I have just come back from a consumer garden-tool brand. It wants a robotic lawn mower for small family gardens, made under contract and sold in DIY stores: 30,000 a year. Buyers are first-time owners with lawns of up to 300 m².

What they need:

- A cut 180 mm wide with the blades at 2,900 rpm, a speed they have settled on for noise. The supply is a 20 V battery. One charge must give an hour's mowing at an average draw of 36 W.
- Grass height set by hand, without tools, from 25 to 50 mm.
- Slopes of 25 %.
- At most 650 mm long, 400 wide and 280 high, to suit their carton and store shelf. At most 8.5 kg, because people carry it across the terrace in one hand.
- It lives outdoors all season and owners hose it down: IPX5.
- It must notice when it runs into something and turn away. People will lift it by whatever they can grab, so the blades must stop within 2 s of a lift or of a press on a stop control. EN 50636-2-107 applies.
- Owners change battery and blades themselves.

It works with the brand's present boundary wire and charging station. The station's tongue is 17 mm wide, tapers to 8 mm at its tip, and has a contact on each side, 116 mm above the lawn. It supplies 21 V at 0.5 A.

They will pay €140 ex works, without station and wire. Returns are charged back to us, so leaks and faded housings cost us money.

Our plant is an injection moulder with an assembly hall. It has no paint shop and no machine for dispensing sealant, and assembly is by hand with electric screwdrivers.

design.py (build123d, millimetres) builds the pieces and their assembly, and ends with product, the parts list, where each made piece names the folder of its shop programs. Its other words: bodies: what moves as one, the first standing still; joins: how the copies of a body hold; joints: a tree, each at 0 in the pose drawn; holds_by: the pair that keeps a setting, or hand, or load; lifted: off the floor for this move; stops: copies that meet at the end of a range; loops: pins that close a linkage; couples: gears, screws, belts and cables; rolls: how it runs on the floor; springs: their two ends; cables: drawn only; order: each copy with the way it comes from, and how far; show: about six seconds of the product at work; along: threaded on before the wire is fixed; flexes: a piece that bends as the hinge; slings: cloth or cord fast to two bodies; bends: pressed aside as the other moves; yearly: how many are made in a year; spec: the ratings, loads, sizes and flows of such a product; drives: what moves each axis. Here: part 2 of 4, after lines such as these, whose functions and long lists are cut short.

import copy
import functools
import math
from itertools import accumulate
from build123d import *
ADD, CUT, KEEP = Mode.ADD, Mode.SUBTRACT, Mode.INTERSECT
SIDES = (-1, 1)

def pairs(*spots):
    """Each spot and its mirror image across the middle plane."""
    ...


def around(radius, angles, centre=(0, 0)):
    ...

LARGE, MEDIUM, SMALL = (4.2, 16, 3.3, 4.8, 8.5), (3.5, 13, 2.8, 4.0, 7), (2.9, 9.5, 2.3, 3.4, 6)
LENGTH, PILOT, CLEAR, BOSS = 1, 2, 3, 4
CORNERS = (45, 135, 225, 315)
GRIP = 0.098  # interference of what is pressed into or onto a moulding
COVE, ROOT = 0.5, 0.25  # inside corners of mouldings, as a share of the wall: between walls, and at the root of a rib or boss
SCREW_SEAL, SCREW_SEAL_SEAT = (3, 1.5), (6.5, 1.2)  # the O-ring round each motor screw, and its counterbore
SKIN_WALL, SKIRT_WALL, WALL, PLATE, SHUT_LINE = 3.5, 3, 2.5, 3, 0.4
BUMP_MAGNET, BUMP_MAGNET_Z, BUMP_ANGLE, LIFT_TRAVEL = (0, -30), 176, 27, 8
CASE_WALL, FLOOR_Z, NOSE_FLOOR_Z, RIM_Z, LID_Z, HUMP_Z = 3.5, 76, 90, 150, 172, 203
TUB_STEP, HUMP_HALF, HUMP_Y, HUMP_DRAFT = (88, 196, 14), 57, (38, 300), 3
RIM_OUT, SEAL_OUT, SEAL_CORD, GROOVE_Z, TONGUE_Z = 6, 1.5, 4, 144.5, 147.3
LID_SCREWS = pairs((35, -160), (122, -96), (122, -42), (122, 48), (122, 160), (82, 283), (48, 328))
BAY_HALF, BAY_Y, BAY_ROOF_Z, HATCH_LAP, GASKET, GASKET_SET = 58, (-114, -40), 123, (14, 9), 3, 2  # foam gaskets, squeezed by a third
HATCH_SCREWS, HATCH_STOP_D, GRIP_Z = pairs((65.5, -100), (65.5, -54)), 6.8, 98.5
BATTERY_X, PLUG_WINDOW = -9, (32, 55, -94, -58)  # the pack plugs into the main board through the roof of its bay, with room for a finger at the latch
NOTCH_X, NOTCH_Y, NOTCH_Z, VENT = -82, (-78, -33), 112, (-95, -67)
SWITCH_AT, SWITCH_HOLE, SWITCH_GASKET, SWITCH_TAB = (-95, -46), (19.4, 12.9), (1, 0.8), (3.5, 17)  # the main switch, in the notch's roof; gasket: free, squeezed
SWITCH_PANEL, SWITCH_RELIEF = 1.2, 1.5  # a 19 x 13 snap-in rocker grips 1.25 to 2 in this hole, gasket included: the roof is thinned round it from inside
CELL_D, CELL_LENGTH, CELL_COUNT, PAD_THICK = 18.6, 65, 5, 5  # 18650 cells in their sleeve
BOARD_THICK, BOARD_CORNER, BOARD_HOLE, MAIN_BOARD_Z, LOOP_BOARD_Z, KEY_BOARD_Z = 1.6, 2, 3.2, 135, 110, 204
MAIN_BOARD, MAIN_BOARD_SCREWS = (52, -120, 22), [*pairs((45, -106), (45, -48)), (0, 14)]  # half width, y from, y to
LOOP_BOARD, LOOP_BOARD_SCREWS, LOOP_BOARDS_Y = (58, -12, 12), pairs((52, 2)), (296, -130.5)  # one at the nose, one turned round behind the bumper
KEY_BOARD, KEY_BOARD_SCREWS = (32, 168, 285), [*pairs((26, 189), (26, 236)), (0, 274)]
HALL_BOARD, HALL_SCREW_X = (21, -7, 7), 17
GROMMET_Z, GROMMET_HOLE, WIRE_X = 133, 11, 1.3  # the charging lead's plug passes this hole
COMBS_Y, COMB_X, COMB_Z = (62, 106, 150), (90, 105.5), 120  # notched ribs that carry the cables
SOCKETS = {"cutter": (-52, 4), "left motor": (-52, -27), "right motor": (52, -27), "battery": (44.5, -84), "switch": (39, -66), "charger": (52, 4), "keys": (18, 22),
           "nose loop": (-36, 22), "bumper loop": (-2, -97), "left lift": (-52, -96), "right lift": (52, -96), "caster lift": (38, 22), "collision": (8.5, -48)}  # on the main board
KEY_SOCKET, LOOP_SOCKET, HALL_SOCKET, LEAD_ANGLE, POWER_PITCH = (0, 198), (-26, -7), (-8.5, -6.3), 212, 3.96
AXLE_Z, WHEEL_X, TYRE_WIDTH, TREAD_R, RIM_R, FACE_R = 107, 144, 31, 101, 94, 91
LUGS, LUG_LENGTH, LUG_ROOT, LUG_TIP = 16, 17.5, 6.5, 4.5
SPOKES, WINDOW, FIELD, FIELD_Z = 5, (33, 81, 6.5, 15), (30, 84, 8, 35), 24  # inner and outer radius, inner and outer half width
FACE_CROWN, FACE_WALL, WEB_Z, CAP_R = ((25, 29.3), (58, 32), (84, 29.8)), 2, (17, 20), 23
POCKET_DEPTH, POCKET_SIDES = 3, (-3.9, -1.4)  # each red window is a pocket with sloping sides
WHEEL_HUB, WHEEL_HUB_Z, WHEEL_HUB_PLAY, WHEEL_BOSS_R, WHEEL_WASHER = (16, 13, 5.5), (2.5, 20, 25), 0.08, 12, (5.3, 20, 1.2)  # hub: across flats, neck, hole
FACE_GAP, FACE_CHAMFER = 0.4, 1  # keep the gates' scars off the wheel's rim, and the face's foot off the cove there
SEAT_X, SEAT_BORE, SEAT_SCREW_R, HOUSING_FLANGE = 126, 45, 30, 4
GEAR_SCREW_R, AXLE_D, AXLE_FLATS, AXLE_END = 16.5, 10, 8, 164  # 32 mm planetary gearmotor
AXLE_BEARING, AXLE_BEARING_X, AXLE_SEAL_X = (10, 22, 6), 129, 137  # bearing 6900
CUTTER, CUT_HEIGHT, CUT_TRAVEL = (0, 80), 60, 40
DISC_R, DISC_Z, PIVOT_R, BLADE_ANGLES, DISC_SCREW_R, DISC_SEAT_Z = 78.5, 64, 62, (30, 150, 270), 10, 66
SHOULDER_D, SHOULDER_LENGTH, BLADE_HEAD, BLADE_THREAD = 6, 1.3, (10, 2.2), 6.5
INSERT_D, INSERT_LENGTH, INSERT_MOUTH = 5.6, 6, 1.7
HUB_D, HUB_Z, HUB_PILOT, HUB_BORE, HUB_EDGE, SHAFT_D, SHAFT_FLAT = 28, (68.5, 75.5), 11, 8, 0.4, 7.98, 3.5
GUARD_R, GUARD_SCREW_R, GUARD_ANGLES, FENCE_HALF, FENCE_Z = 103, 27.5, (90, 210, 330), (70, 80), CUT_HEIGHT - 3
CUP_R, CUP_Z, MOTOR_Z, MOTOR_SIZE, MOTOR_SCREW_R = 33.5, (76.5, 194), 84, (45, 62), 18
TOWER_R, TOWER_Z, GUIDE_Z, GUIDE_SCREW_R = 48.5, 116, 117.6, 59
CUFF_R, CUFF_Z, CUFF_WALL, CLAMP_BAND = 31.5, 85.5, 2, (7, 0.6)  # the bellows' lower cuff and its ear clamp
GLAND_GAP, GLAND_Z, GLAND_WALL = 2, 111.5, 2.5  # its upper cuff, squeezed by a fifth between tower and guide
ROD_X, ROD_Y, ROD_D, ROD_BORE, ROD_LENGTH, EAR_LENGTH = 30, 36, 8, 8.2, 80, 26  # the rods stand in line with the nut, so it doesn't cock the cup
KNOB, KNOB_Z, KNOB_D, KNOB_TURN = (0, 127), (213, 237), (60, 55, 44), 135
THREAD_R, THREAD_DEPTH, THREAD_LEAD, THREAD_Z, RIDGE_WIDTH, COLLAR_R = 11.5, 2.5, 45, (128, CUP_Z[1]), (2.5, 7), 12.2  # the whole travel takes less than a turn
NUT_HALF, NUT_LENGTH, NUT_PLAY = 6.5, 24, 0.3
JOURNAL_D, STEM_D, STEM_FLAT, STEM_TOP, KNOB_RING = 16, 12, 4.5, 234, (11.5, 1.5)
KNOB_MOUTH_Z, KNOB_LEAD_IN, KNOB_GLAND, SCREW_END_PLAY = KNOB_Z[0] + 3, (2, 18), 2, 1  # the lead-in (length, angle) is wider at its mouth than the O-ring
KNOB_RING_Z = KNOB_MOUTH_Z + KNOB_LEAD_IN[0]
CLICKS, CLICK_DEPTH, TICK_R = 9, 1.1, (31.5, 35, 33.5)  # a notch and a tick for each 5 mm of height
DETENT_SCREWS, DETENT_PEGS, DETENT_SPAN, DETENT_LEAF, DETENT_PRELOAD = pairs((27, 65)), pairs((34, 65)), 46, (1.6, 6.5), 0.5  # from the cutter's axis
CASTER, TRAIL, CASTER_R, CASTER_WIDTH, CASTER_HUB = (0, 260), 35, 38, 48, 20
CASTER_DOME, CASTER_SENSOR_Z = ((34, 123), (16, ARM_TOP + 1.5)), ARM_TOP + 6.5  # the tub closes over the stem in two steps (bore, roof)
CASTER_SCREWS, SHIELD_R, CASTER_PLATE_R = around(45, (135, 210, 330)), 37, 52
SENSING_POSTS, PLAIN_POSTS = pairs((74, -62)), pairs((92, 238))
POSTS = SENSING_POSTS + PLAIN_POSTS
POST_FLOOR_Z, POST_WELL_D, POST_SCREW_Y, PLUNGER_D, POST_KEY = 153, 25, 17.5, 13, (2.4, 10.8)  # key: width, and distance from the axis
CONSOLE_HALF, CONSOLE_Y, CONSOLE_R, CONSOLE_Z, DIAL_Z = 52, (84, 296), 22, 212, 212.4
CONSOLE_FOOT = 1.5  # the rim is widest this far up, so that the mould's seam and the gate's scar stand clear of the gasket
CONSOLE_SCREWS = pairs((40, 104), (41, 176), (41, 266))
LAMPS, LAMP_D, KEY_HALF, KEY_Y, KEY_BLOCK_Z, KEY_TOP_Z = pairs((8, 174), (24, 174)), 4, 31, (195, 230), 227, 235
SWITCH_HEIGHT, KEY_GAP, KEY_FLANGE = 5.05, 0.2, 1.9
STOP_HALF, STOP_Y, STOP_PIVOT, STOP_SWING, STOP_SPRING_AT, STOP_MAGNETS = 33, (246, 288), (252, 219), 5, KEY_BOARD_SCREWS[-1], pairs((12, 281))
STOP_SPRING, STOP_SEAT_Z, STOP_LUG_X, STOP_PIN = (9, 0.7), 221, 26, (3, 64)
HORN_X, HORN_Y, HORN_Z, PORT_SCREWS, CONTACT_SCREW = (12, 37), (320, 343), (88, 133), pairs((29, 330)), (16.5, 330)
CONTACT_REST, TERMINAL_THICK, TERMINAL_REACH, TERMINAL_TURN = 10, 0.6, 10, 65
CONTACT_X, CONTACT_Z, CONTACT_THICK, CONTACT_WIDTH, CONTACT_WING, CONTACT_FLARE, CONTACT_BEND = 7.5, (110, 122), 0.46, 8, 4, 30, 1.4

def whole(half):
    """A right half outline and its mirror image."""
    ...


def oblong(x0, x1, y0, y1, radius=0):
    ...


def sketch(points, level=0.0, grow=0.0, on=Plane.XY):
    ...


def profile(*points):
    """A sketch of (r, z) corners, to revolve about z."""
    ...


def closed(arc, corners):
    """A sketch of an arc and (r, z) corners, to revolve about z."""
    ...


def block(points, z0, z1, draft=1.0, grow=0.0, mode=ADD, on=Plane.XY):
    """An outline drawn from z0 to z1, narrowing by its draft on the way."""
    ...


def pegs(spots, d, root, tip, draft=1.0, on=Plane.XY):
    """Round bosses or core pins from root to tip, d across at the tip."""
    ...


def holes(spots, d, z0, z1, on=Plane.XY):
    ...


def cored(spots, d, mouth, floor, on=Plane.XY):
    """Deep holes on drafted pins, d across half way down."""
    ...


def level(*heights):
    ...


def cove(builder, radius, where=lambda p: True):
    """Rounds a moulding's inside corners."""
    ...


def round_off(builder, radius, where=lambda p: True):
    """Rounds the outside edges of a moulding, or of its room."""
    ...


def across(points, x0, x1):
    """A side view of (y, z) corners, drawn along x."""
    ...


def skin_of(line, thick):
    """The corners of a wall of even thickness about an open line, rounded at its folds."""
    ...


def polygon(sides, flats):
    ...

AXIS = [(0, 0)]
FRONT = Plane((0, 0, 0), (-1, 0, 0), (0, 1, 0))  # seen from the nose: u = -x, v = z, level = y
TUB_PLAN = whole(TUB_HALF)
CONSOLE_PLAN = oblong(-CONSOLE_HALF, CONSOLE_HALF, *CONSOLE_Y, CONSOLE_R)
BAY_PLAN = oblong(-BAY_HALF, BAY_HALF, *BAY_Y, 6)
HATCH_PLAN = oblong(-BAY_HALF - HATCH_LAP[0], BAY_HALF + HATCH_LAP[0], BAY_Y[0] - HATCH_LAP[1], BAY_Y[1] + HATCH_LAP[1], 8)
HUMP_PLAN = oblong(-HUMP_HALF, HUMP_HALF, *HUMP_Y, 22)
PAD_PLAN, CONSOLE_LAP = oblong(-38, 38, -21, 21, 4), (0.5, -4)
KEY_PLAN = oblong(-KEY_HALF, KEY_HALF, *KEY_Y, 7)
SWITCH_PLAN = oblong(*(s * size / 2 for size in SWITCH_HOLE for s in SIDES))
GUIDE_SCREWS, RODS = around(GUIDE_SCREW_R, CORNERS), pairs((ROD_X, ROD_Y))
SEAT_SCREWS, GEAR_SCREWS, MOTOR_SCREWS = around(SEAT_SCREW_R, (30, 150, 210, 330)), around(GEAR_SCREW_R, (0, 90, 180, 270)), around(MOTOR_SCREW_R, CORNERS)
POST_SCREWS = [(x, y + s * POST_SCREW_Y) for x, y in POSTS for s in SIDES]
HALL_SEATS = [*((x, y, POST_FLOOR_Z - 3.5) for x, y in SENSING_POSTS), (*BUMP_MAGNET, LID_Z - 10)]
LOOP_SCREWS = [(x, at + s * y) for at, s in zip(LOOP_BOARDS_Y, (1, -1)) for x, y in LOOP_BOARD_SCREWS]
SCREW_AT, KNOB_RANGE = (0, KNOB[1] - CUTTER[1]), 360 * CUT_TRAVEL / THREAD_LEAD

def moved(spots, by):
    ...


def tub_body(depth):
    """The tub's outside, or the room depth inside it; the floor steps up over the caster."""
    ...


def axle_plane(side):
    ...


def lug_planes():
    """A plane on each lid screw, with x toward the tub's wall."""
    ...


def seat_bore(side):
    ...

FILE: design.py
def make_tub():
    towers, caster_screws, sensor_screws = moved(GUIDE_SCREWS, CUTTER), moved(CASTER_SCREWS, CASTER), moved(pairs((HALL_SCREW_X, 0)), CASTER)
    notch, rebate_z = oblong(-140, NOTCH_X, *NOTCH_Y, 3), FLOOR_Z + PLATE + GASKET_SET
    corner, floors = COVE * PLATE, [z + CASE_WALL for z in (FLOOR_Z, rebate_z, NOSE_FLOOR_Z, CASTER_DOME[0][1])]
    with BuildPart() as room:
        add(tub_body(CASE_WALL))
        add(pegs([CUTTER], 2 * (TOWER_R + CASE_WALL), FLOOR_Z, TOWER_Z), mode=CUT)
        block(HATCH_PLAN, FLOOR_Z, rebate_z + CASE_WALL, grow=CASE_WALL, mode=CUT)
        block(BAY_PLAN, FLOOR_Z, BAY_ROOF_Z + CASE_WALL, grow=CASE_WALL, mode=CUT)
        for d, roof in CASTER_DOME:
            add(pegs([CASTER], d + 2 * CASE_WALL, FLOOR_Z, roof + CASE_WALL), mode=CUT)
        round_off(room, corner, level(*floors))
        cove(room, PLATE, level(*floors, BAY_ROOF_Z + CASE_WALL, CASTER_DOME[1][1] + CASE_WALL))
        block(notch, FLOOR_Z, NOTCH_Z + CASE_WALL, grow=CASE_WALL, mode=CUT)
        cove(room, PLATE, level(NOTCH_Z + CASE_WALL))
        round_off(room, corner, lambda p: p.X < NOTCH_X + 2 * CASE_WALL and p.Y < 0 and p.Z < TOWER_Z)
        add(pegs(caster_screws, MEDIUM[BOSS], FLOOR_Z, NOSE_FLOOR_Z + 13) + pegs(LOOP_SCREWS[:2], SMALL[BOSS] + 1, FLOOR_Z, LOOP_BOARD_Z), mode=CUT)
        add(pegs(MAIN_BOARD_SCREWS[:4], SMALL[BOSS], BAY_ROOF_Z, MAIN_BOARD_Z) + pegs(MAIN_BOARD_SCREWS[4:], SMALL[BOSS] + 1.5, FLOOR_Z, MAIN_BOARD_Z), mode=CUT)
        round_off(room, ROOT * CASE_WALL, level(FLOOR_Z + CASE_WALL, NOSE_FLOOR_Z + CASE_WALL, BAY_ROOF_Z + CASE_WALL))
        for x, y in pairs(*((sum(COMB_X) / 2, y) for y in COMBS_Y)):
            half = (COMB_X[1] - COMB_X[0]) / 2
            block(oblong(x - half - 5, x + half + 5, y - 1.3, y + 1.3), FLOOR_Z, COMB_Z + 8, 0.6, mode=CUT)
            block(oblong(x - half, x + half, y - 2, y + 2), COMB_Z, COMB_Z + 9, -2)
        round_off(room, ROOT * WALL, lambda p: abs(p.X) > COMB_X[0] - 6 and min(abs(p.Y - y) for y in COMBS_Y) < 2 and p.Z < COMB_Z - 1)
        add(pegs(towers, LARGE[BOSS], FLOOR_Z, GUIDE_Z) + pegs(HATCH_SCREWS, MEDIUM[BOSS], FLOOR_Z, rebate_z + 12), mode=CUT)
        add(pegs(LOOP_SCREWS[2:], SMALL[BOSS] + 1, FLOOR_Z, LOOP_BOARD_Z) + pegs(sensor_screws, SMALL[BOSS], CASTER_DOME[0][1] - 1, CASTER_SENSOR_Z), mode=CUT)
        for angle in CORNERS:  # webs from the tower to the guide's bosses
            block(oblong(TOWER_R + 2, GUIDE_SCREW_R - 3, -2, 2), FLOOR_Z, TOWER_Z - 3, 0.6, mode=CUT, on=Plane((*CUTTER, 0)).rotated((0, 0, angle)))
    with BuildPart() as tub:
        add(tub_body(0))
        cove(tub, corner, level(NOSE_FLOOR_Z))
        block(TUB_PLAN, RIM_Z, GROOVE_Z - 1.5, grow=RIM_OUT)
        block(TUB_PLAN, GROOVE_Z - 1.5, GROOVE_Z - 3.5, 73, RIM_OUT - 0.2)
        add([pegs(AXIS, SEAT_BORE + 8, 100, SEAT_X, on=axle_plane(s))[0] for s in SIDES])
        cove(tub, COVE * WALL, lambda p: p.Z < GROOVE_Z - 2 and (p.Z > GROOVE_Z - 5 or abs(p.Y) < SEAT_SCREW_R))
        add(pegs(LID_SCREWS, LARGE[BOSS] + 1, RIM_Z, RIM_Z - 16) + pegs(PORT_SCREWS, MEDIUM[BOSS], RIM_Z, HORN_Z[1]))
        for on in lug_planes():  # each boss joins the rim with its whole width, and a web ties it to the wall
            block(oblong(0, 6, -4.5, 4.5), RIM_Z, GROOVE_Z - 1, on=on)
            block(oblong(0, 12, -1.4, 1.4), RIM_Z, RIM_Z - 15.5, on=on)
        for x, y in PORT_SCREWS:
            block(oblong(x - 1.5, x + 1.5, y - 14, y), RIM_Z, HORN_Z[1], 0.6)
        for s in SIDES:
            add(pegs(SEAT_SCREWS, LARGE[BOSS], 100, SEAT_X, on=axle_plane(s)))
        add(room.part, mode=CUT)
        add(seal_track(SEAL_CORD + 0.4, GROOVE_Z, RIM_Z, -1), mode=CUT)
        cove(tub, corner, level(GROOVE_Z))
        cored(LID_SCREWS, LARGE[PILOT], RIM_Z, RIM_Z - 14)
        cored(PORT_SCREWS, MEDIUM[PILOT], HORN_Z[1], RIM_Z - 3)
        for s in SIDES:
            add(seat_bore(s), mode=CUT)
            holes(AXIS, SEAT_BORE + 3.2, SEAT_X, SEAT_X - 2.7, axle_plane(s))
            cored(SEAT_SCREWS, LARGE[PILOT], SEAT_X, SEAT_X - 16, axle_plane(s))
        add(pegs([CUTTER], 2 * TOWER_R, FLOOR_Z, TOWER_Z) + [pegs([CASTER], d, FLOOR_Z, roof)[0] for d, roof in CASTER_DOME], mode=CUT)
        add(pegs(towers, 4.5, FLOOR_Z, GUIDE_Z - 16.5) + pegs(MAIN_BOARD_SCREWS[4:], 4.2, FLOOR_Z, MAIN_BOARD_Z - 11, 0.8) + pegs(LOOP_SCREWS, 3.4, FLOOR_Z, LOOP_BOARD_Z - 11), mode=CUT)
        cored(towers, LARGE[PILOT], GUIDE_Z, GUIDE_Z - 14.5)
        cored(caster_screws, MEDIUM[PILOT], NOSE_FLOOR_Z, NOSE_FLOOR_Z + 11)
        block(HATCH_PLAN, FLOOR_Z, rebate_z, grow=0.5, mode=CUT)
        block(BAY_PLAN, FLOOR_Z, BAY_ROOF_Z, mode=CUT)
        block(notch, FLOOR_Z - 1, NOTCH_Z, mode=CUT)
        cove(tub, COVE * WALL, level(BAY_ROOF_Z, NOTCH_Z, *(roof for _, roof in CASTER_DOME)))
        cove(tub, ROOT * CASE_WALL, level(rebate_z))
        for s, y in pairs((1, -100), (1, -54)):  # ribs that locate the battery
            block(oblong(*sorted((BATTERY_X + s * 46.7, s * (BAY_HALF + 1.3))), y - 1.2, y + 1.2), BAY_ROOF_Z + 1, BAY_ROOF_Z - 16, 0.6)
        for x, y in ((BATTERY_X + s * CELL_D, end) for s in SIDES for end in BAY_Y):
            block(oblong(x - 1.2, x + 1.2, y - 1.6, y + 1.6), BAY_ROOF_Z + 1, BAY_ROOF_Z - 16, 0.6)
        block(oblong(*PLUG_WINDOW, 2), BAY_ROOF_Z, BAY_ROOF_Z + CASE_WALL, 3, mode=CUT)
        cored(HATCH_SCREWS, MEDIUM[PILOT], rebate_z, rebate_z + 10)
        holes([VENT], 6, NOTCH_Z, NOTCH_Z + CASE_WALL)
        block(SWITCH_PLAN, NOTCH_Z + SWITCH_PANEL, NOTCH_Z, -1, mode=CUT, on=Plane((*SWITCH_AT, 0)))
        block([(x, y, 0) for x, y in SWITCH_PLAN], NOTCH_Z + SWITCH_PANEL, NOTCH_Z + 2 * CASE_WALL, -1, SWITCH_RELIEF, CUT, Plane((*SWITCH_AT, 0)))
        holes(MAIN_BOARD_SCREWS, SMALL[PILOT], MAIN_BOARD_Z, MAIN_BOARD_Z - 9)
        holes(LOOP_SCREWS, SMALL[PILOT], LOOP_BOARD_Z, LOOP_BOARD_Z - 9)
        cored(sensor_screws, SMALL[PILOT], CASTER_SENSOR_Z, CASTER_SENSOR_Z - 13)
        holes([(0, GROMMET_Z)], GROMMET_HOLE, 310, 322, FRONT)
    return tub.part


def seal_track(width, z0, z1, draft):
    """A band along the rim's seal, width wide at z0."""
    with BuildPart() as track:
        block(TUB_PLAN, z0, z1, draft, SEAL_OUT + width / 2)
        block(TUB_PLAN, z0, z1, -draft, SEAL_OUT - width / 2, mode=CUT)
    return track.part


def make_lid():
    ceiling, rods, rod_z = HUMP_Z - CASE_WALL, moved(RODS, CUTTER), CUP_Z[1] + 0.6
    with BuildPart() as room:
        block(TUB_PLAN, RIM_Z, LID_Z - CASE_WALL, 3, -CASE_WALL)
        fillet(room.faces().sort_by(Axis.Z)[-1].edges(), 2)
        block(HUMP_PLAN, ceiling, LID_Z - CASE_WALL, -HUMP_DRAFT, -CASE_WALL)
        round_off(room, COVE * CASE_WALL, level(ceiling))
        cove(room, (1 + COVE) * CASE_WALL)
        add(pegs(SENSING_POSTS, POST_WELL_D + 5.5, LID_Z, POST_FLOOR_Z - WALL) + pegs(POST_SCREWS[:4], SMALL[BOSS], LID_Z, LID_Z - 10), mode=CUT)
        add(pegs(rods, ROD_D + 5.4, HUMP_Z, rod_z), mode=CUT)
    with BuildPart() as lid:
        block(TUB_PLAN, RIM_Z, LID_Z, 3)
        fillet(lid.faces().sort_by(Axis.Z)[-1].edges(), 5)
        block(HUMP_PLAN, HUMP_Z, LID_Z, -HUMP_DRAFT)
        fillet(lid.faces().sort_by(Axis.Z)[-1].edges(), 3)
        block(TUB_PLAN, RIM_Z, RIM_Z + PLATE, grow=RIM_OUT)
        add(pegs(LID_SCREWS, LARGE[BOSS] + 2.5, RIM_Z, RIM_Z + PLATE))
        for on in lug_planes():
            block(oblong(0, 6, -5.3, 5.3), RIM_Z, RIM_Z + PLATE, on=on)
        for x, y in PLAIN_POSTS:  # outriggers
            block(oblong(x - 20, x + 20, y - 26, y + 26, 10), RIM_Z, RIM_Z + PLATE)
            block(oblong(x - 1.3, x + 1.3, y - POST_SCREW_Y, y + POST_SCREW_Y), RIM_Z, LID_Z, 0.6)
        add(pegs(PLAIN_POSTS, POST_WELL_D + 6, RIM_Z, LID_Z) + pegs(POST_SCREWS[4:], SMALL[BOSS], RIM_Z, LID_Z))
        add(pegs([KNOB], JOURNAL_D + 6, HUMP_Z, CONSOLE_Z - 5.2, 0.5))
        cove(lid, COVE * PLATE, level(RIM_Z + PLATE, LID_Z, HUMP_Z))
        add(room.part, mode=CUT)
        add(seal_track(2.2, TONGUE_Z, RIM_Z, -3))
        cove(lid, ROOT * WALL, level(RIM_Z))
        for x, y, z in HALL_SEATS:
            add(pegs(moved(pairs((HALL_SCREW_X, 0)), (x, y)), SMALL[BOSS], LID_Z - 1, z, 0.6))
            cored(moved(pairs((HALL_SCREW_X, 0)), (x, y)), SMALL[PILOT], z, min(z + 19, LID_Z - 1.5))
        add(pegs(POSTS, POST_WELL_D, LID_Z, POST_FLOOR_Z, 0.6), mode=CUT)
        cove(lid, ROOT * PLATE, level(POST_FLOOR_Z, LID_Z - CASE_WALL, ceiling))
        for x, y in POSTS:  # a key holds each plunger while the post spring is screwed on
            block(oblong(x - POST_KEY[0] / 2, x + POST_KEY[0] / 2, y - POST_WELL_D / 2 - 1, y - POST_KEY[1]), POST_FLOOR_Z, POST_FLOOR_Z + LIFT_TRAVEL + 2.5, 0.6)
        holes(POSTS, POST_WELL_D + 2.3, LID_Z, LID_Z - 2)
        holes(POST_SCREWS[:4], SMALL[PILOT], LID_Z, LID_Z - 8)
        cored(POST_SCREWS[4:], SMALL[PILOT], LID_Z, POST_FLOOR_Z)
        holes(LID_SCREWS, LARGE[CLEAR], RIM_Z, RIM_Z + PLATE)
        for x, y in rods:  # short slots, with a lead-in, for the rods' upper ends
            slot = oblong(x - ROD_D / 2 - 0.35, x + ROD_D / 2 + 0.35, y - ROD_D / 2 - 0.12, y + ROD_D / 2 + 0.12, ROD_D / 2)
            block(slot, rod_z, HUMP_Z - 2.6, 0.55, mode=CUT)
            block(slot, rod_z, rod_z + 0.9, 45, 0.7, mode=CUT)
        holes([KNOB], JOURNAL_D + 0.4, ceiling, CONSOLE_Z)
        holes(CONSOLE_SCREWS, SMALL[CLEAR], ceiling, HUMP_Z)
        block(oblong(-35, 35, KEY_BOARD[1] - 3, KEY_BOARD[2] + 3, 6), HUMP_Z, ceiling, 3, mode=CUT)
    return lid.part


def make_hatch():
    grip = oblong(-54, 54, BAY_Y[0] + 7, BAY_Y[1] - 7, 5)
    top = oblong(-38, 38, BAY_Y[0] + 9, BAY_Y[1] - 15, 5)
    with BuildPart() as hatch:
        block(HATCH_PLAN, FLOOR_Z, FLOOR_Z + PLATE)
        loft([sketch(grip, FLOOR_Z, 3.2), sketch(top, GRIP_Z + WALL, 1.8)], ruled=True)
        loft([sketch(grip, FLOOR_Z), sketch(top, GRIP_Z)], ruled=True, mode=CUT)
        cove(hatch, COVE * WALL)
        round_off(hatch, PLATE, level(GRIP_Z + WALL))
        add(pegs(HATCH_SCREWS, HATCH_STOP_D, FLOOR_Z + PLATE, FLOOR_Z + PLATE + GASKET_SET))  # the screws clamp through these, not through the foam
        holes(HATCH_SCREWS, MEDIUM[CLEAR], FLOOR_Z, FLOOR_Z + PLATE + GASKET_SET)
    return hatch.part


def make_hatch_gasket():
    with BuildPart() as gasket:
        extrude(sketch(HATCH_PLAN), GASKET)
        extrude(sketch(BAY_PLAN, grow=0.5), GASKET, mode=CUT)
        holes(HATCH_SCREWS, HATCH_STOP_D + 0.2, 0, GASKET)
    return gasket.part


def make_battery_pad():
    with BuildPart() as pad:
        extrude(sketch(PAD_PLAN), PAD_THICK)
    return pad.part


def make_console():
    rim_z, inner_z = HUMP_Z + GASKET_SET, CONSOLE_Z - WALL
    tower = oblong(-37, 37, 182, STOP_Y[0] - 2, 9)
    lugs = pairs((STOP_LUG_X, STOP_PIVOT[0]))
    with BuildPart() as console:
        block(CONSOLE_PLAN, rim_z + CONSOLE_FOOT, rim_z, 5)
        block(CONSOLE_PLAN, rim_z + CONSOLE_FOOT, CONSOLE_Z, 3)
        fillet(console.faces().sort_by(Axis.Z)[-1].edges(), 2)
        block(tower, CONSOLE_Z, KEY_BLOCK_Z, 7)
        fillet(console.faces().sort_by(Axis.Z)[-1].edges(), 1.5)
        block(CONSOLE_PLAN, rim_z, inner_z, 3, -3, mode=CUT)
        block(tower, inner_z, KEY_BLOCK_Z - WALL, 7, -2, mode=CUT)
        cove(console, COVE * WALL, level(inner_z, CONSOLE_Z))
        cove(console, ROOT * WALL, level(KEY_BLOCK_Z - WALL))  # smaller, beside the start key's flange
        round_off(console, WALL, level(inner_z))
        block(KEY_PLAN, KEY_BLOCK_Z - WALL, KEY_BLOCK_Z, 3, 0.2, mode=CUT)
        block(oblong(-42, 42, CONSOLE_Y[0] + 7, 180, 10), CONSOLE_Z, DIAL_Z, 10)  # the field round the knob stands proud, so that rain runs off it
        for k in range(CLICKS):  # 60 to 20 mm
            block(oblong(TICK_R[0], TICK_R[1 + k % 2], -0.55, 0.55), DIAL_Z, DIAL_Z - 0.3, 10, mode=CUT, on=Plane((*KNOB, 0)).rotated((0, 0, KNOB_TURN + k * 360 / CLICKS)))
        add(pegs(CONSOLE_SCREWS, SMALL[BOSS], inner_z, HUMP_Z) + pegs(KEY_BOARD_SCREWS[:4], SMALL[BOSS], KEY_BLOCK_Z - 2, KEY_BOARD_Z + BOARD_THICK, 0.6))
        cored(CONSOLE_SCREWS, SMALL[PILOT], HUMP_Z, HUMP_Z + 7.1)
        cored(KEY_BOARD_SCREWS[:4], SMALL[PILOT], KEY_BOARD_Z + BOARD_THICK, KEY_BLOCK_Z - 3)
        # The O-ring's gland is centred on the lid's bearing, and a collar under the knob keeps water from it
        add(pegs([KNOB], JOURNAL_D + 9.6, inner_z, rim_z) + pegs([KNOB], JOURNAL_D + 4.6, DIAL_Z, KNOB_Z[0] + 2))
        cove(console, ROOT * WALL, lambda p: level(inner_z)(p) or level(DIAL_Z)(p))
        holes([KNOB], JOURNAL_D + 6.15, rim_z, CONSOLE_Z - 5.2)
        add(pegs([KNOB], JOURNAL_D + 6.15, rim_z, rim_z + 0.4, 45), mode=CUT)
        holes([KNOB], JOURNAL_D + 3, rim_z, inner_z)
        cored([KNOB], JOURNAL_D + 0.6, KNOB_Z[0] + 2, inner_z)
        holes(LAMPS, LAMP_D, inner_z, DIAL_Z)
        for x, y in lugs:
            side = across([(y - 3.3, CONSOLE_Z), (y + 6, CONSOLE_Z), (y + 3, STOP_PIVOT[1] + 3.2, 2.5), (y - 3, STOP_PIVOT[1] + 3.2, 2.5)], x - 2, x + 2)
            add(side & block(oblong(x - 1.55, x + 1.55, y - 8, y + 8), CONSOLE_Z, KEY_BLOCK_Z, 0.6, mode=Mode.PRIVATE))
        holes([STOP_PIVOT], 2.95, -STOP_HALF, STOP_HALF, Plane.YZ)
        add(pegs([STOP_SPRING_AT], STOP_SPRING[0] - 2, CONSOLE_Z, CONSOLE_Z + 4) + pegs([STOP_SPRING_AT], SMALL[BOSS], inner_z, KEY_BOARD_Z + BOARD_THICK))
        holes([STOP_SPRING_AT], SMALL[PILOT], KEY_BOARD_Z + BOARD_THICK, CONSOLE_Z + 2.2)
    return console.part


def make_console_gasket():
    with BuildPart() as gasket:
        extrude(sketch(CONSOLE_PLAN, grow=CONSOLE_LAP[0]), GASKET)
        extrude(sketch(CONSOLE_PLAN, grow=CONSOLE_LAP[1]), GASKET, mode=CUT)
    return gasket.part


def make_light_guide():
    y, top = LAMPS[0][1], CONSOLE_Z - WALL
    with BuildPart() as guide:
        block(oblong(-28, 28, y - 3.5, y + 3.5, 2), top, top - 1.8)
        add(pegs(LAMPS, LAMP_D - 0.2, top, DIAL_Z, 0))
        chamfer([edge for face in guide.faces().group_by(Axis.Z)[-1] for edge in face.edges()], 0.35)
    return guide.part


def make_start_key():
    flange_z, board_z, middle = KEY_BLOCK_Z - WALL, KEY_BOARD_Z + BOARD_THICK, [(0, sum(KEY_Y) / 2)]
    with BuildPart() as key:
        block(KEY_PLAN, flange_z, KEY_TOP_Z - 2, 3)
        fillet(key.faces().sort_by(Axis.Z)[-1].edges(), 2.5)
        block(oblong(-25, 25, KEY_Y[0] + 4, KEY_Y[0] + 17, 4), KEY_TOP_Z - 2, KEY_TOP_Z, 30)
        block(KEY_PLAN, flange_z + 0.2, flange_z - 1.8, grow=KEY_FLANGE)
        block(KEY_PLAN, flange_z - 1.8, KEY_TOP_Z - 4.5, 3, -2, mode=CUT)
        add(pegs(middle, 5, KEY_TOP_Z - 4, board_z + SWITCH_HEIGHT + KEY_GAP))
    return key.part


def make_key_frame():
    """Stands on the key board and squeezes the start key's flange all round, by a fifth"""
    low, top = KEY_BOARD_Z + BOARD_THICK, KEY_BLOCK_Z - WALL - 1.6
    with BuildPart() as frame:
        block(KEY_PLAN, low, top, 0.6, KEY_FLANGE + 0.2)
        block(KEY_PLAN, top, top + 2.5, 3, -2.2)
        block(KEY_PLAN, low, top - 2, 0.6, KEY_FLANGE - 1.8, mode=CUT)
        block(KEY_PLAN, top - 2, top + 2.5, 1, -3.8, mode=CUT)
    return frame.part


STOP_HEM_Z = CONSOLE_Z + (STOP_Y[1] - STOP_PIVOT[0]) * math.tan(math.radians(STOP_SWING))


def make_stop_button():
    plan = whole([(STOP_HALF, STOP_Y[0], 4), (STOP_HALF, STOP_Y[1], 13)])

    def above(drop):
        return across([(STOP_Y[0] - 5, 230 - drop), (STOP_Y[1] + 5, 223 - drop), (STOP_Y[1] + 5, 240), (STOP_Y[0] - 5, 240)], -40, 40)
    with BuildPart() as room:
        block(plan, CONSOLE_Z, 235, 3, -2.2)
        add(above(2.2), mode=CUT)
        add(pegs([STOP_SPRING_AT], STOP_SPRING[0] + 4.5, 235, STOP_SEAT_Z - 2) + pegs(STOP_MAGNETS, 10, 235, STOP_HEM_Z), mode=CUT)
        for s in SIDES:
            add(pegs([(s * (STOP_LUG_X + 4), STOP_PIVOT[0] + 1)], 4.3, 235, STOP_HEM_Z, 0.6), mode=CUT)
    with BuildPart() as button:
        block(plan, STOP_HEM_Z, 235, 3, -0.2)
        add(above(0), mode=CUT)
        chamfer(button.faces().sort_by(Axis.Z)[-1].edges(), 1.8)
        add(room.part, mode=CUT)
        block(oblong(-15, 15, STOP_Y[0] + 0.3, STOP_Y[0] + 2.2), STOP_HEM_Z, CONSOLE_Z)  # heel: the stop at rest
        holes([STOP_SPRING_AT], STOP_SPRING[0] + 0.8, CONSOLE_Z, STOP_SEAT_Z + 1)
        holes(STOP_MAGNETS, 6.1, CONSOLE_Z, STOP_HEM_Z + 3)
        cored(STOP_MAGNETS, 4.8, CONSOLE_Z, STOP_SEAT_Z + 1)
        holes([STOP_PIVOT], 3.25, -40, 40, Plane.YZ)
    return button.part


def make_knob():
    (low, high), (foot, neck, crown) = KNOB_Z, (d / 2 for d in KNOB_D)
    gland, floor = STEM_D / 2 + 0.8 * KNOB_RING[1], KNOB_RING_Z + KNOB_GLAND
    mouth = gland + KNOB_LEAD_IN[0] * math.tan(math.radians(KNOB_LEAD_IN[1]))
    with BuildPart() as room:
        revolve(profile((0, low), (foot - 2.3, low), (neck - 2.3, high - 6.6, COVE * WALL), (crown - 0.6, high - WALL, COVE * WALL), (0, high - WALL)), Axis.Z)
        add(pegs(AXIS, STEM_D + 5.8, high, KNOB_MOUTH_Z, 0.6), mode=CUT)
        round_off(room, COVE * WALL, level(high - WALL))
        for angle in (0, 60, 120):
            block(oblong(-foot, foot, -0.8, 0.8), high, high - 13, 0.6, mode=CUT, on=Plane.XY.rotated((0, 0, angle)))
        round_off(room, ROOT * WALL, lambda p: p.Z > high - 12)
    with BuildPart() as knob:
        revolve(profile((0, low), (foot, low), (foot - 0.05, low + 1.5), (neck, high - 5, 3), (crown, high, 3), (0, high)), Axis.Z)
        add([room.part, stem(0.1)], mode=CUT)
        # The O-ring is greased with silicone, and squeezed by a fifth as the lead-in passes over it
        revolve(profile((0, low), (mouth + 1, low), (mouth + 1, KNOB_MOUTH_Z), (mouth, KNOB_MOUTH_Z, 0.3), (gland, KNOB_RING_Z, 1), (gland, floor, 0.3), (0, floor)), Axis.Z, mode=CUT)
        holes(AXIS, 6, STEM_TOP, STEM_TOP + 0.5)  # room for the scar of the screw's sprue
        block(oblong(3, crown + 6, -3, 3, 2.5), high + 0.1, high - 1, 15, mode=CUT, on=Plane.XY.rotated((0, 0, KNOB_TURN)))  # pointer
    return knob.part


def stem(grow=0.0):
    """The height screw's tapered end: round under the knob's O-ring, with one flat above it, so that the pointer goes on one way only."""
    low, r, flat = KNOB_RING_Z, STEM_D / 2 + grow, STEM_FLAT + grow
    start = low + KNOB_GLAND + 3 * grow
    beyond = Solid.extrude(sketch([(flat + 0.2, start), (10, start), (10, STEM_TOP), (flat, STEM_TOP)], -10, on=Plane.XZ), (0, -20, 0))
    return turned((0, low), (r + 0.04, low), (r - 0.3, STEM_TOP, 0.8 - 2 * grow), (0, STEM_TOP)).cut(beyond)


def make_port_block():
    (inner, outer), (back, front), (low, high) = HORN_X, HORN_Y, HORN_Z
    horn = [(inner, back, 2), (outer, back, 3), (outer, front, 3), (inner + 8, front, 3), (inner, front - 7, 3)]
    bridge = [(back, low), (front - 6, low), (front - 6.05, low + WALL), (back + 2.6, low + WALL, COVE * WALL + 0.5), (back + 2.4, CONTACT_Z[0]), (back + 0.25, CONTACT_Z[0])]
    with BuildPart() as hollow:
        block([(x, y, 4) for x, y, _ in horn], low, high - WALL, 0.6, -1.8)
        round_off(hollow, COVE * WALL, level(high - WALL))
    with BuildPart() as port:
        block(horn, low, high, 0.6, 0.5)
        add(across(bridge, 0, inner + 4))
        cove(port, COVE * WALL, lambda p: back + 2 < p.Y < front - 6.5 and low < p.Z < CONTACT_Z[0])
        add(hollow.part, mode=CUT)
        add(pegs([CONTACT_SCREW], SMALL[BOSS], high - 1, high - 10))
        cored([CONTACT_SCREW], SMALL[PILOT], high, high - 10)
        holes(PORT_SCREWS[1:], MEDIUM[CLEAR], high, high - WALL)
        x, y = CONTACT_SCREW[0], CONTACT_SCREW[1] + CONTACT_WIDTH / 2
        block(oblong(x - 3, x + 5, y + 0.2, y + 1.8), high, high + 1.5)  # keeps the contact square
        mirror(about=Plane.YZ)
        wedge = whole([(CONTACT_REST, back + 0.6), (CONTACT_REST - 1.6 * math.tan(math.radians(CONTACT_FLARE)), back + 2.2)])
        block(wedge, CONTACT_Z[0], CONTACT_Z[0] + 2.5, 0.6)  # the contacts are sprung against this until the station's tongue parts them
    return port.part


def make_contact():
    """A tab on top of the port block, a springy neck that hangs from it, and a pad with two lead-in wings."""
    t, r, half, top = CONTACT_THICK, CONTACT_BEND, CONTACT_WIDTH / 2, HORN_Z[1]
    x, tab, flare = CONTACT_X, CONTACT_SCREW[0] + 4, math.radians(CONTACT_FLARE)
    with BuildPart() as contact:
        extrude(sketch([(tab, top), (tab, top + t), (x, top + t, r + t), (x, CONTACT_Z[0]), (x + t, CONTACT_Z[0]), (x + t, top, r)], on=Plane.XZ), half, both=True)
        for s in SIDES:
            def rim(radius, reach=0.0, turn=flare):
                return Vector(x + t + r - radius * math.cos(turn) + reach * math.sin(turn), s * (half + 1 + radius * math.sin(turn) + reach * math.cos(turn)), CONTACT_Z[0])
            chain = [rim(r + t), rim(r + t, CONTACT_WING), rim(r, CONTACT_WING), rim(r)], [rim(r, 0, 0), rim(r, -1, 0), rim(r + t, -1, 0), rim(r + t, 0, 0)]
            edges = [Edge.make_line(a, b) for c in chain for a, b in zip(c, c[1:])] + [Edge.make_three_point_arc(rim(q, 0, 0), rim(q, 0, flare / 2), rim(q)) for q in (r, r + t)]
            extrude(Face(Wire(edges)), CONTACT_Z[1] - CONTACT_Z[0], dir=(0, 0, 1))
        holes([(CONTACT_SCREW[0], 0)], 3.2, top, top + t)
    return contact.part


def bare_board(size, screws, pegs_of_sockets=()):
    with BuildPart() as board:
        extrude(sketch(oblong(-size[0], size[0], *size[1:], BOARD_CORNER)), BOARD_THICK)
        holes(screws, BOARD_HOLE, 0, BOARD_THICK)
        if pegs_of_sockets:
            holes(pegs_of_sockets, 3, 0, BOARD_THICK)
    return board.part


def make_main_board():
    mouths = [SOCKETS[name] for name in ("cutter", "left motor", "right motor")]  # Micro-Fit 3.0 sockets, each on two pegs
    return bare_board(MAIN_BOARD, MAIN_BOARD_SCREWS, [(x - math.copysign(4.65, x), y + s * 2.35) for x, y in mouths for s in SIDES])


def make_key_board():
    return bare_board(KEY_BOARD, KEY_BOARD_SCREWS)


def make_loop_board():
    return bare_board(LOOP_BOARD, LOOP_BOARD_SCREWS)


def make_hall_board():
    return bare_board(HALL_BOARD, pairs((HALL_SCREW_X, 0)))


# ---- Drive wheels
def crush_ribs(outside, z0, z1):
    """Six ribs in a bearing's seat, which is 0.1 wider than the bearing: they take up the scatter of the moulding"""
    rib = turned((0, 0), (1, 0), (1, abs(z1 - z0) - 0.8), (0.8, abs(z1 - z0)), (0, abs(z1 - z0)))
    return [Plane((x, y, z0), z_dir=(0, 0, z1 - z0)) * rib for x, y in around((outside - GRIP) / 2 + 1, range(15, 360, 60))]


def make_drive_housing():
    """The bearing goes in from the motor's side and the seal from the wheel's, each up to the wall between them. The seal's bore is 22 H8 without draft, as ISO 6194 asks."""
    (_, outside, width), face = AXLE_BEARING, SEAT_X + HOUSING_FLANGE
    nose, wall, bore, seat = AXLE_SEAL_X + width + 1, AXLE_BEARING_X + width, outside / 2, outside / 2 + 0.05
    with BuildPart() as housing:
        revolve(profile((seat + 0.6, SEAT_X), (20.4, SEAT_X, 0.6), (20.5, SEAT_X - 7), (21.8, SEAT_X - 7), (22.4, SEAT_X - 6), (22.5, SEAT_X, 0.6), (SEAT_SCREW_R, SEAT_X), (SEAT_SCREW_R - 0.2, face),
                        (13.6, face, COVE * PLATE), (13.3, nose), (bore + 0.6, nose), (bore, nose - 1), (bore, AXLE_SEAL_X), (9.5, AXLE_SEAL_X), (9.5, wall), (seat, wall), (seat, AXLE_BEARING_X - 0.5)), Axis.Z)
        add(crush_ribs(outside, wall, AXLE_BEARING_X - 0.5))
        add(pegs(SEAT_SCREWS, 11, SEAT_X, face, 3))
        holes(SEAT_SCREWS, LARGE[CLEAR], SEAT_X, face)
        holes(GEAR_SCREWS, 3.4, SEAT_X, face)
        add(pegs(GEAR_SCREWS, 6.6, nose, face), mode=CUT)  # flat seats for the screws' heads, through the cove
        holes(GEAR_SCREWS, SCREW_SEAL_SEAT[0], SEAT_X, SEAT_X + SCREW_SEAL_SEAT[1])
    return housing.part


def sector(size, z, grow=0.0, corner=3.0):
    """A window or field of the wheel face, along +x: straight at the hub, round at the rim."""
    r0, r1, w0, w1 = size
    slope = (w1 - w0) / (r1 - r0)
    near, far = (w0 + grow * (math.hypot(1, slope) - slope), w1 + grow * (math.hypot(1, slope) + slope))
    x0, x1 = r0 - grow, r1 + grow
    side = math.sqrt(x1 * x1 - far * far)
    far -= (x1 - side) * slope
    corners = [Vector(side, far, z), Vector(x0, near, z), Vector(x0, -near, z), Vector(side, -far, z)]
    face = Face(Wire([*(Edge.make_line(a, b) for a, b in zip(corners, corners[1:])), Edge.make_three_point_arc(corners[3], (x1, 0, z), corners[0])]))
    return face.fillet_2d(corner, face.vertices())


def crown(drop, r0, r1, floor):
    """The section under the wheel face's crown, lowered by drop."""
    arc = [Vector(r, 0, z - drop) for r, z in FACE_CROWN]
    corners = [arc[2], Vector(r1 - 0.3, 0, arc[2].Z), Vector(r1, 0, floor), Vector(r0, 0, floor), arc[0]]
    return Face(Wire([Edge.make_three_point_arc(*arc), *(Edge.make_line(a, b) for a, b in zip(corners, corners[1:]))]))


def under_crown(drop):
    """One window's share of what lies under the crown."""
    return Solid.revolve(crown(drop, 25, 88, 0), 360 / SPOKES, Axis.Z).rotate(Axis.Z, -180 / SPOKES)


def spokes(solid, start=0.0):
    return [copy.deepcopy(solid).rotate(Axis.Z, start + k * 360 / SPOKES) for k in range(SPOKES)]


def taper(size, z0, grow0, z1, grow1, corner=2.5):
    return Solid.make_loft([sector(size, z, g, corner).outer_wire() for z, g in ((z0, grow0), (z1, grow1))], True)


def make_wheel_hub():
    """Takes the shaft's hexagon, and the wheel screw clamps it against the shaft's shoulder; the wheel body is moulded round it."""
    (low, shoulder, top), (flats, neck, hole), bore = WHEEL_HUB_Z, WHEEL_HUB, polygon(6, AXLE_FLATS + WHEEL_HUB_PLAY)
    with BuildPart() as hub:
        extrude(sketch([(x, y, 1.5) for x, y in polygon(6, flats)], low), shoulder - low)
        add(pegs(AXIS, neck, shoulder, top, 0))
        extrude(sketch(bore, low), shoulder + 0.5 - low, mode=CUT)
        holes(AXIS, hole, shoulder, top)
        block(bore, low + 0.3, low, -45, mode=CUT)
    return hub.part

def make_wheel_body():
    (back, front), end, lip, boss = WEB_Z, AXLE_END - WHEEL_X, TYRE_WIDTH - 2.5, WHEEL_BOSS_R
    (low, shoulder, top), (flats, neck, _) = WHEEL_HUB_Z, WHEEL_HUB
    with BuildPart() as pocket:
        add(taper(WINDOW, 24, POCKET_SIDES[0], 33, POCKET_SIDES[1], 1.5) - under_crown(1 + POCKET_DEPTH))
        round_off(pocket, ROOT * WALL, lambda p: p.Z < 28.5)
    with BuildPart() as hollow:
        add(taper(WINDOW, back, -2.3, 34, -2.9, 1.5) & under_crown(1 + POCKET_DEPTH + WALL))
        round_off(hollow, COVE * WALL, lambda p: p.Z > back + 1)
    with BuildPart() as wheel:
        revolve(profile((0, 3), (boss - 0.3, 3), (boss, back), (FACE_R, back), (FACE_R + 0.3, 0), (RIM_R - 0.3, 0), (RIM_R, back), (RIM_R - 0.2, lip), (FACE_R + 0.4, lip),
                        (FACE_R + 0.2, front), (boss - 0.8, front), (boss - 1, end + 3), (0, end + 3)), Axis.Z)
        add(spokes((taper(WINDOW, front, 0, 34, -0.5) & under_crown(1)) - pocket.part))
        add(spokes(hollow.part), mode=CUT)
        cove(wheel, COVE * PLATE, level(back, front))
        for k in range(SPOKES):  # gussets between the windows
            on = Plane.XY.rotated((0, 0, (k + 0.5) * 360 / SPOKES))
            block(oblong(boss - 1, FACE_R + 1.5, -1.1, 1.1), back, back - 7, on=on)
        cove(wheel, ROOT * PLATE, lambda p: back - 6 < p.Z < back + 0.1)
        extrude(sketch([(x, y, 1.5) for x, y in polygon(6, flats)], low), shoulder - low, mode=CUT)
        holes(AXIS, neck, shoulder, top)
    return wheel.part


def make_tread():
    middle, lip = TYRE_WIDTH / 2, TYRE_WIDTH - 2.5
    with BuildPart() as tread:
        revolve(profile((RIM_R - 0.3, 0), (TREAD_R - 0.3, 0, 1), (TREAD_R, middle), (TREAD_R - 0.3, TYRE_WIDTH, 1), (FACE_R + 0.4, TYRE_WIDTH), (FACE_R + 0.4, lip),
                        (RIM_R - 0.2, lip), (RIM_R, WEB_Z[0])), Axis.Z)
        lug = [(TREAD_R - 2, -LUG_ROOT / 2), (AXLE_Z, -LUG_TIP / 2, 0.8), (AXLE_Z, LUG_TIP / 2, 0.8), (TREAD_R - 2, LUG_ROOT / 2)]
        for row, ends in enumerate(((TYRE_WIDTH - LUG_LENGTH, TYRE_WIDTH), (LUG_LENGTH, 0))):
            one = Solid.make_loft([sketch(lug, z, g).outer_wire() for z, g in ((ends[0], -0.04), (middle, 0), (ends[1], -0.2))], True)
            add([one.rotate(Axis.Z, (k + row / 2) * 360 / LUGS) for k in range(LUGS)])
    return tread.part


FACE_FLOOR_Z, CATCH_Z = AXLE_END - WHEEL_X + 3, 27.6


def face_windows():
    """The five windows, and a slot in the hub's floor under each of the cap's catches."""
    slot = Solid.revolve(profile((CAP_R - 3.4, FACE_FLOOR_Z), (CAP_R + 0.5, FACE_FLOOR_Z), (CAP_R + 0.3, CATCH_Z), (CAP_R - 3.1, CATCH_Z)), 18, Axis.Z)
    return spokes(taper(WINDOW, 25, 0.3, 34, -0.1)) + spokes(slot, -9)


def make_wheel_face():
    floor, half, foot, rim = FACE_FLOOR_Z, 180 / SPOKES, WEB_Z[1], FACE_R - FACE_GAP
    (inner, low), (middle, high), _ = FACE_CROWN
    back = Edge.make_three_point_arc((inner + 0.5, 0, low - FACE_WALL), (middle, 0, high - FACE_WALL), (rim - 2.5, 0, low - FACE_WALL))
    with BuildPart() as room:
        revolve(closed(back, [(rim - 2.2, foot), (0, foot), (0, floor), (25.2, floor)]), Axis.Z)
        add(spokes(taper(FIELD, FIELD_Z - FACE_WALL, -3.4, 33, 3.4), half), mode=CUT)
        round_off(room, COVE * FACE_WALL, lambda p: p.Z > FIELD_Z + 2.5)
    with BuildPart() as field:
        add(taper(FIELD, FIELD_Z, -4.4, 33, 1.2))
        round_off(field, COVE * FACE_WALL, level(FIELD_Z))
    with BuildPart() as face:
        revolve(crown(0, 25.2, rim, foot), Axis.Z)
        revolve(profile((rim - FACE_CHAMFER, foot), (rim + 1, foot), (rim + 1, foot + FACE_CHAMFER + 1)), Axis.Z, mode=CUT)
        revolve(profile((0, foot), (26, foot), (25, FACE_CROWN[0][1]), (CAP_R + 0.2, FACE_CROWN[0][1]), (CAP_R, floor + FACE_WALL, ROOT * PLATE), (0, floor + FACE_WALL)), Axis.Z)
        add([room.part, *spokes(field.part, half)], mode=CUT)
        add(face_windows(), mode=CUT)
        add(spokes(Solid.revolve(profile((CAP_R - 0.6, CATCH_Z), (CAP_R + 1, CATCH_Z), (CAP_R + 1, 28.8), (CAP_R, 28.8)), 16, Axis.Z), -8))
        holes(AXIS, WHEEL_HUB[1] + 0.3, floor, floor + FACE_WALL)
    return face.part


def make_wheel_cap():
    with BuildPart() as cap:
        revolve(profile((0, 31.2), (14, 31, 60), (CAP_R - 0.2, 30.3, 0.6), (CAP_R - 0.2, 29), (CAP_R - 0.7, 29), (CAP_R - 0.7, 27.5), (CAP_R - 0.3, 27.4), (CAP_R - 0.3, 26.8), (CAP_R - 0.9, 25),
                        (CAP_R - 1.9, 25), (CAP_R - 2, 28.7), (14, 29.2), (0, 29.4)), Axis.Z)
    return cap.part


# ---- Cutter and height mechanism, about the cutter's axis
NUT_Z = CUP_Z[1] - NUT_LENGTH / 2


def thread_turn(k, play=0.0):
    """One turn of the height screw's ridge, of which turn 0 passes through the nut; with play, the groove that it runs in."""
    root, (narrow, wide), z = THREAD_R - THREAD_DEPTH - 0.8, RIDGE_WIDTH, NUT_Z + (k - 0.75) * THREAD_LEAD
    flank = (wide - narrow) / 2 / THREAD_DEPTH
    inner, outer = wide / 2 + 0.8 * flank + play, narrow / 2 + play * (1 - flank)
    section = profile((root, z - inner), (THREAD_R + play, z - outer), (THREAD_R + play, z + outer), (root, z + inner))
    return Solid.sweep(section, Wire([Edge.make_helix(THREAD_LEAD, THREAD_LEAD, THREAD_R, (0, 0, z))]), is_frenet=True)


def screw_bore():
    foot, high = GUIDE_Z + PLATE, THREAD_Z[1]
    return turned((0, foot), (9.4, foot), (9, foot + 0.5), (8.9, foot + 6.8), (7, foot + 7), (6.3, high + 2), (5, high + 6), (4.8, KNOB_RING_Z - 3), (2.6, KNOB_RING_Z), (2.4, STEM_TOP - 2.5), (0, STEM_TOP - 2.5))


def make_height_screw():
    """The nut runs between two collars, so a hand that turns on past the end loads neither lid nor guide. The cutter's weight keeps the screw down on the guide."""
    (low, high), foot, journal, shoulder = THREAD_Z, GUIDE_Z + PLATE, JOURNAL_D / 2, HUMP_Z - CASE_WALL - SCREW_END_PLAY
    stop_z, notch = high - NUT_LENGTH - CUT_TRAVEL, COLLAR_R - CLICK_DEPTH
    with BuildPart() as thread:
        add(pegs(AXIS, 2 * (THREAD_R - THREAD_DEPTH), low - 40, high + 50, 0)[0].rotate(Axis.Z, 40))
        for k in (-1, 0, 1):
            add(thread_turn(k))
        add(pegs(AXIS, 30, low + 1, high + 1, 0), mode=KEEP)
    with BuildPart() as screw:
        revolve(profile((0, foot), (COLLAR_R - 1.5, foot), (COLLAR_R - 0.06, foot + 1.5), (COLLAR_R, low), (COLLAR_R, stop_z - 0.05), (THREAD_R + 0.2, stop_z), (0, stop_z)), Axis.Z)
        for k in range(CLICKS):
            block([(0, notch, 0.4), (3, notch + 3), (-3, notch + 3)], low, foot, -0.6, mode=CUT, on=Plane.XY.rotated((0, 0, k * 360 / CLICKS)))
        add(thread.part)
        revolve(profile((0, high), (THREAD_R + 0.2, high), (COLLAR_R, high + 0.05), (COLLAR_R, high + 2.4), (10, high + 2.8), (9.95, shoulder - 0.1), (journal + 0.08, shoulder),
                        (journal - 0.06, KNOB_Z[0] + 1.5), (journal - 1.1, KNOB_RING_Z), (0, KNOB_RING_Z)), Axis.Z)
        add(stem())
        add(screw_bore(), mode=CUT)
    return screw.part


def lead_notch():
    """The way out for the motor's lead."""
    on = FRONT.rotated((0, 0, LEAD_ANGLE - 90))
    return Solid.extrude(sketch(whole([(5, 157, 4), (7, CUP_Z[1] + 1)]), CUP_R - 6, on=on), on.z_dir * 11)


def make_motor_cup():
    (low, high), ear_z, nut_z = CUP_Z, CUP_Z[1] - EAR_LENGTH, CUP_Z[1] - NUT_LENGTH
    with BuildPart() as nut:  # a half nut on the cup's side, with one groove
        block(oblong(-NUT_HALF, NUT_HALF, CUP_R - 2, SCREW_AT[1] - 7), high, nut_z, 0.6)
        holes([SCREW_AT], 2 * (THREAD_R - THREAD_DEPTH + NUT_PLAY), ear_z, high)
        add(thread_turn(0, NUT_PLAY).moved(Pos(*SCREW_AT)), mode=CUT)
    with BuildPart() as hollow:  # the nut is cored from inside the cup
        block(oblong(WALL - NUT_HALF, NUT_HALF - WALL, CUP_R - 6, SCREW_AT[1] - THREAD_R), high, nut_z + WALL, 0.6)
        add(pegs([SCREW_AT], 2 * THREAD_R + 4.6, ear_z, high, 0.6), mode=CUT)
    with BuildPart() as cup:
        add(pegs(AXIS, 2 * CUP_R, high, CUFF_Z, 0.55) + pegs(AXIS, 2 * CUFF_R, CUFF_Z, low, 0.6))
        cove(cup, ROOT * WALL)
        add(nut.part)
        add(pegs(RODS, ROD_D + 5, high, ear_z, 0.6))
        for x, y in RODS:
            block(oblong(0, math.hypot(x, y), -2, 2), high, ear_z, 0.6, on=Plane(x_dir=(x, y, 0), origin=(0, 0, 0)))
        add(pegs(AXIS, 2 * CUP_R - 5, high, CUFF_Z + WALL, 0.55) + pegs(AXIS, 2 * CUFF_R - 5, CUFF_Z + WALL, low + 3.5), mode=CUT)
        cove(cup, COVE * WALL, level(CUFF_Z + WALL, low + 3.5))
        add(pegs(AXIS, 21, low + 3, MOTOR_Z) + pegs(MOTOR_SCREWS, 9.5, low + 3, MOTOR_Z))
        cove(cup, ROOT * PLATE, level(low + 3.5))
        add(pegs(around(GUARD_SCREW_R, GUARD_ANGLES), SMALL[BOSS] + 1.6, low + 3, low + 10))
        holes(AXIS, 15.9, MOTOR_Z, MOTOR_Z - 5)
        holes(AXIS, 11, low, MOTOR_Z)
        holes(MOTOR_SCREWS, 3.4, low, MOTOR_Z)
        holes(MOTOR_SCREWS, SCREW_SEAL_SEAT[0], MOTOR_Z, MOTOR_Z - SCREW_SEAL_SEAT[1])
        holes(around(GUARD_SCREW_R, GUARD_ANGLES), SMALL[PILOT], low, low + 8)
        holes(RODS, ROD_BORE, ear_z, high)
        add(hollow.part, mode=CUT)
        add(lead_notch(), mode=CUT)
    return cup.part


def make_guide():
    top, boss_z, spigot = GUIDE_Z + PLATE, CUP_Z[1] - EAR_LENGTH - CUT_TRAVEL - 0.6, TOWER_R - GLAND_GAP
    with BuildPart() as guide:
        add(pegs(AXIS, 2 * TOWER_R + 11, GUIDE_Z, top, 2) + pegs(GUIDE_SCREWS, 13, GUIDE_Z, top, 2))
        block(oblong(-38, 38, 35, 71, 5), GUIDE_Z, top, 2)
        add(pegs(AXIS, 2 * CUP_R + 4, top, GUIDE_Z, 2), mode=CUT)
        revolve(profile((spigot - WALL, GUIDE_Z), (spigot - WALL + 0.1, GLAND_Z), (spigot - 0.9, GLAND_Z), (spigot - 0.05, GLAND_Z + 1.5), (spigot, GUIDE_Z)), Axis.Z)
        add(pegs(RODS, ROD_D + 5, top, boss_z) + pegs([SCREW_AT], 17.4, top, top + 6.3, 0.8) + pegs(DETENT_SCREWS, SMALL[BOSS], GUIDE_Z, GUIDE_Z - 5) + pegs(DETENT_PEGS, 2.9, top, top + 2.5))
        holes(RODS, ROD_D - 0.08, boss_z, GUIDE_Z + 2)
        add(pegs(RODS, ROD_D - 0.08, boss_z, boss_z - 0.6, 45) + pegs([SCREW_AT], 12.4, top + 6.3, top), mode=CUT)
        holes(GUIDE_SCREWS, LARGE[CLEAR], GUIDE_Z, top)
        holes(DETENT_SCREWS, SMALL[PILOT], GUIDE_Z - 5, top)
    return guide.part


def make_detent():
    """A leaf, held at both ends, whose nose is drawn into one of the notches at the height screw's foot by its preload."""
    (thick, height), low, face = DETENT_LEAF, GUIDE_Z + PLATE, SCREW_AT[1] + COLLAR_R + 0.6
    tip, (end, y) = SCREW_AT[1] + COLLAR_R - CLICK_DEPTH - DETENT_PRELOAD, DETENT_PEGS[1]
    with BuildPart() as detent:
        for s in SIDES:
            block(oblong(*sorted((s * DETENT_SPAN / 2, s * (end + 3.5))), face + 0.5, y + 4, 1), low, low + 2)
        block(oblong(-end, end, face, face + thick), low, low + height, 0.6)
        block([(0, tip, 0.6), (face + 0.5 - tip, face + 0.5), (tip - face - 0.5, face + 0.5)], low, low + height, 0.6)
        holes(DETENT_SCREWS, SMALL[CLEAR], low, low + 2)
        holes(DETENT_PEGS, 3.1, low, low + 2)
    return detent.part


def bellows_folds():
    """The middle line of the bellows' wall, from the cuff on the motor cup to the cuff in the tub."""
    low, inner, outer, folds = CUFF_Z - 0.6, CUP_R + 3, TOWER_R - 2.5, 4
    start = low + 2.6
    pitch = (GLAND_Z - 1 - start) / folds
    line = [(CUFF_R + CUFF_WALL / 2, low), (outer, low + 0.6)]
    for k in range(folds):
        z = start + k * pitch
        line += [(outer, z + 0.4), (inner, z + pitch / 2 - 2), (inner, z + pitch / 2 + 0.4), (outer, z + pitch - 2)]
    return [*line[:-1], (TOWER_R - GLAND_GAP / 2, line[-1][1]), (TOWER_R - GLAND_GAP / 2, GLAND_Z + 1)]


def make_bellows():
    """Both cuffs seal radially, so no screw has to hold the squeeze; the flange only keeps the upper one in place."""
    inner, outer = (TOWER_R - GLAND_GAP / 2 + s * GLAND_WALL / 2 for s in SIDES)
    with BuildPart() as bellows:
        revolve(profile(*skin_of(bellows_folds(), 1.1)), Axis.Z)
        revolve(profile(*oblong(CUFF_R - 0.1, CUFF_R + CUFF_WALL, CUP_Z[0], CUFF_Z + 0.1)), Axis.Z)
        revolve(profile((inner, GLAND_Z), (outer - 0.5, GLAND_Z), (outer, GLAND_Z + 1), (outer, TOWER_Z), (TOWER_R + 4, TOWER_Z), (TOWER_R + 4, GUIDE_Z), (inner, GUIDE_Z)), Axis.Z)
    return bellows.part


def make_guard():
    top = CUP_Z[0]
    with BuildPart() as guard:
        revolve(profile((22.5, top), (36, top), (44, top - 3.5, 8), (86, top - 3.5, 10), (GUARD_R - 0.4, top - 8, 3), (GUARD_R, CUT_HEIGHT + 2), (GUARD_R - WALL, CUT_HEIGHT + 2),
                        (GUARD_R - 2.8, top - 10, 1), (85.7, top - 6, 8), (43.5, top - 6, 10), (35.5, top - WALL), (22.5, top - WALL)), Axis.Z)
        # Toward the hand grip the rim reaches down past the blades, and keeps the fingers from them
        rim = CUT_HEIGHT + 2
        fence = Solid.revolve(profile((GUARD_R - WALL, rim), (GUARD_R - WALL + 0.2, FENCE_Z), (GUARD_R - 0.2, FENCE_Z), (GUARD_R, rim)), 180, Axis.Z).rotate(Axis.Z, 180)
        add(fence & Solid.extrude(sketch(whole([(FENCE_HALF[0], FENCE_Z - 1), (FENCE_HALF[1], rim + 1)]), on=FRONT), (0, -2 * GUARD_R, 0)))
        holes(around(GUARD_SCREW_R, GUARD_ANGLES), SMALL[CLEAR], top, top - WALL)
    return guard.part


def make_disc_hub():
    (low, high), edge = HUB_Z, HUB_EDGE
    with BuildPart() as hub:
        revolve(profile((HUB_BORE / 2, DISC_SEAT_Z), (HUB_PILOT / 2 - edge, DISC_SEAT_Z), (HUB_PILOT / 2, DISC_SEAT_Z + edge), (HUB_PILOT / 2, low), (HUB_D / 2 - edge, low), (HUB_D / 2, low + edge),
                        (HUB_D / 2, high - edge), (HUB_D / 2 - edge, high), (HUB_BORE / 2 + edge, high), (HUB_BORE / 2, high - edge)), Axis.Z)
        holes(around(DISC_SCREW_R, BLADE_ANGLES), 4, low, high)
        holes([(0, sum(HUB_Z) / 2)], 4, 0, HUB_D, FRONT)
    return hub.part


PAD_Z = CUT_HEIGHT + SHOULDER_LENGTH


def make_disc():
    pivots, low = around(PIVOT_R, BLADE_ANGLES), DISC_Z
    with BuildPart() as disc:
        revolve(profile((0, DISC_SEAT_Z), (18, DISC_SEAT_Z, 8), (33, low - 2, 10), (42, low, 10), (DISC_R, low), (DISC_R - 0.04, low + WALL), (41.7, low + WALL, 10), (33, low + 0.6, 8),
                        (18.3, HUB_Z[0], 8), (0, HUB_Z[0])), Axis.Z)
        for angle in BLADE_ANGLES:  # a ramp to each side of the blade's seat leads stones down past the screw
            ramp = Solid.revolve(profile((PIVOT_R - 3, low + 1), (PIVOT_R - 1.5, PAD_Z), (PIVOT_R + 1.5, PAD_Z), (PIVOT_R + 3, low + 1)), 52, Axis.Z).rotate(Axis.Z, -26)
            add((ramp & across([(-29, low + 0.5), (-6, PAD_Z + 0.3), (6, PAD_Z + 0.3), (29, low + 0.5)], 40, DISC_R)).rotate(Axis.Z, angle))
        add(pegs(pivots, 10, low + 1, PAD_Z, 3) + pegs(pivots, 9.5, low + 1, low + 4.8, 3))
        holes(pivots, INSERT_D - GRIP, PAD_Z, low + 5)
        holes(AXIS, HUB_PILOT + 0.2, low, HUB_Z[0])
        holes(around(DISC_SCREW_R, BLADE_ANGLES), 4.4, low, HUB_Z[0])
    return disc.part
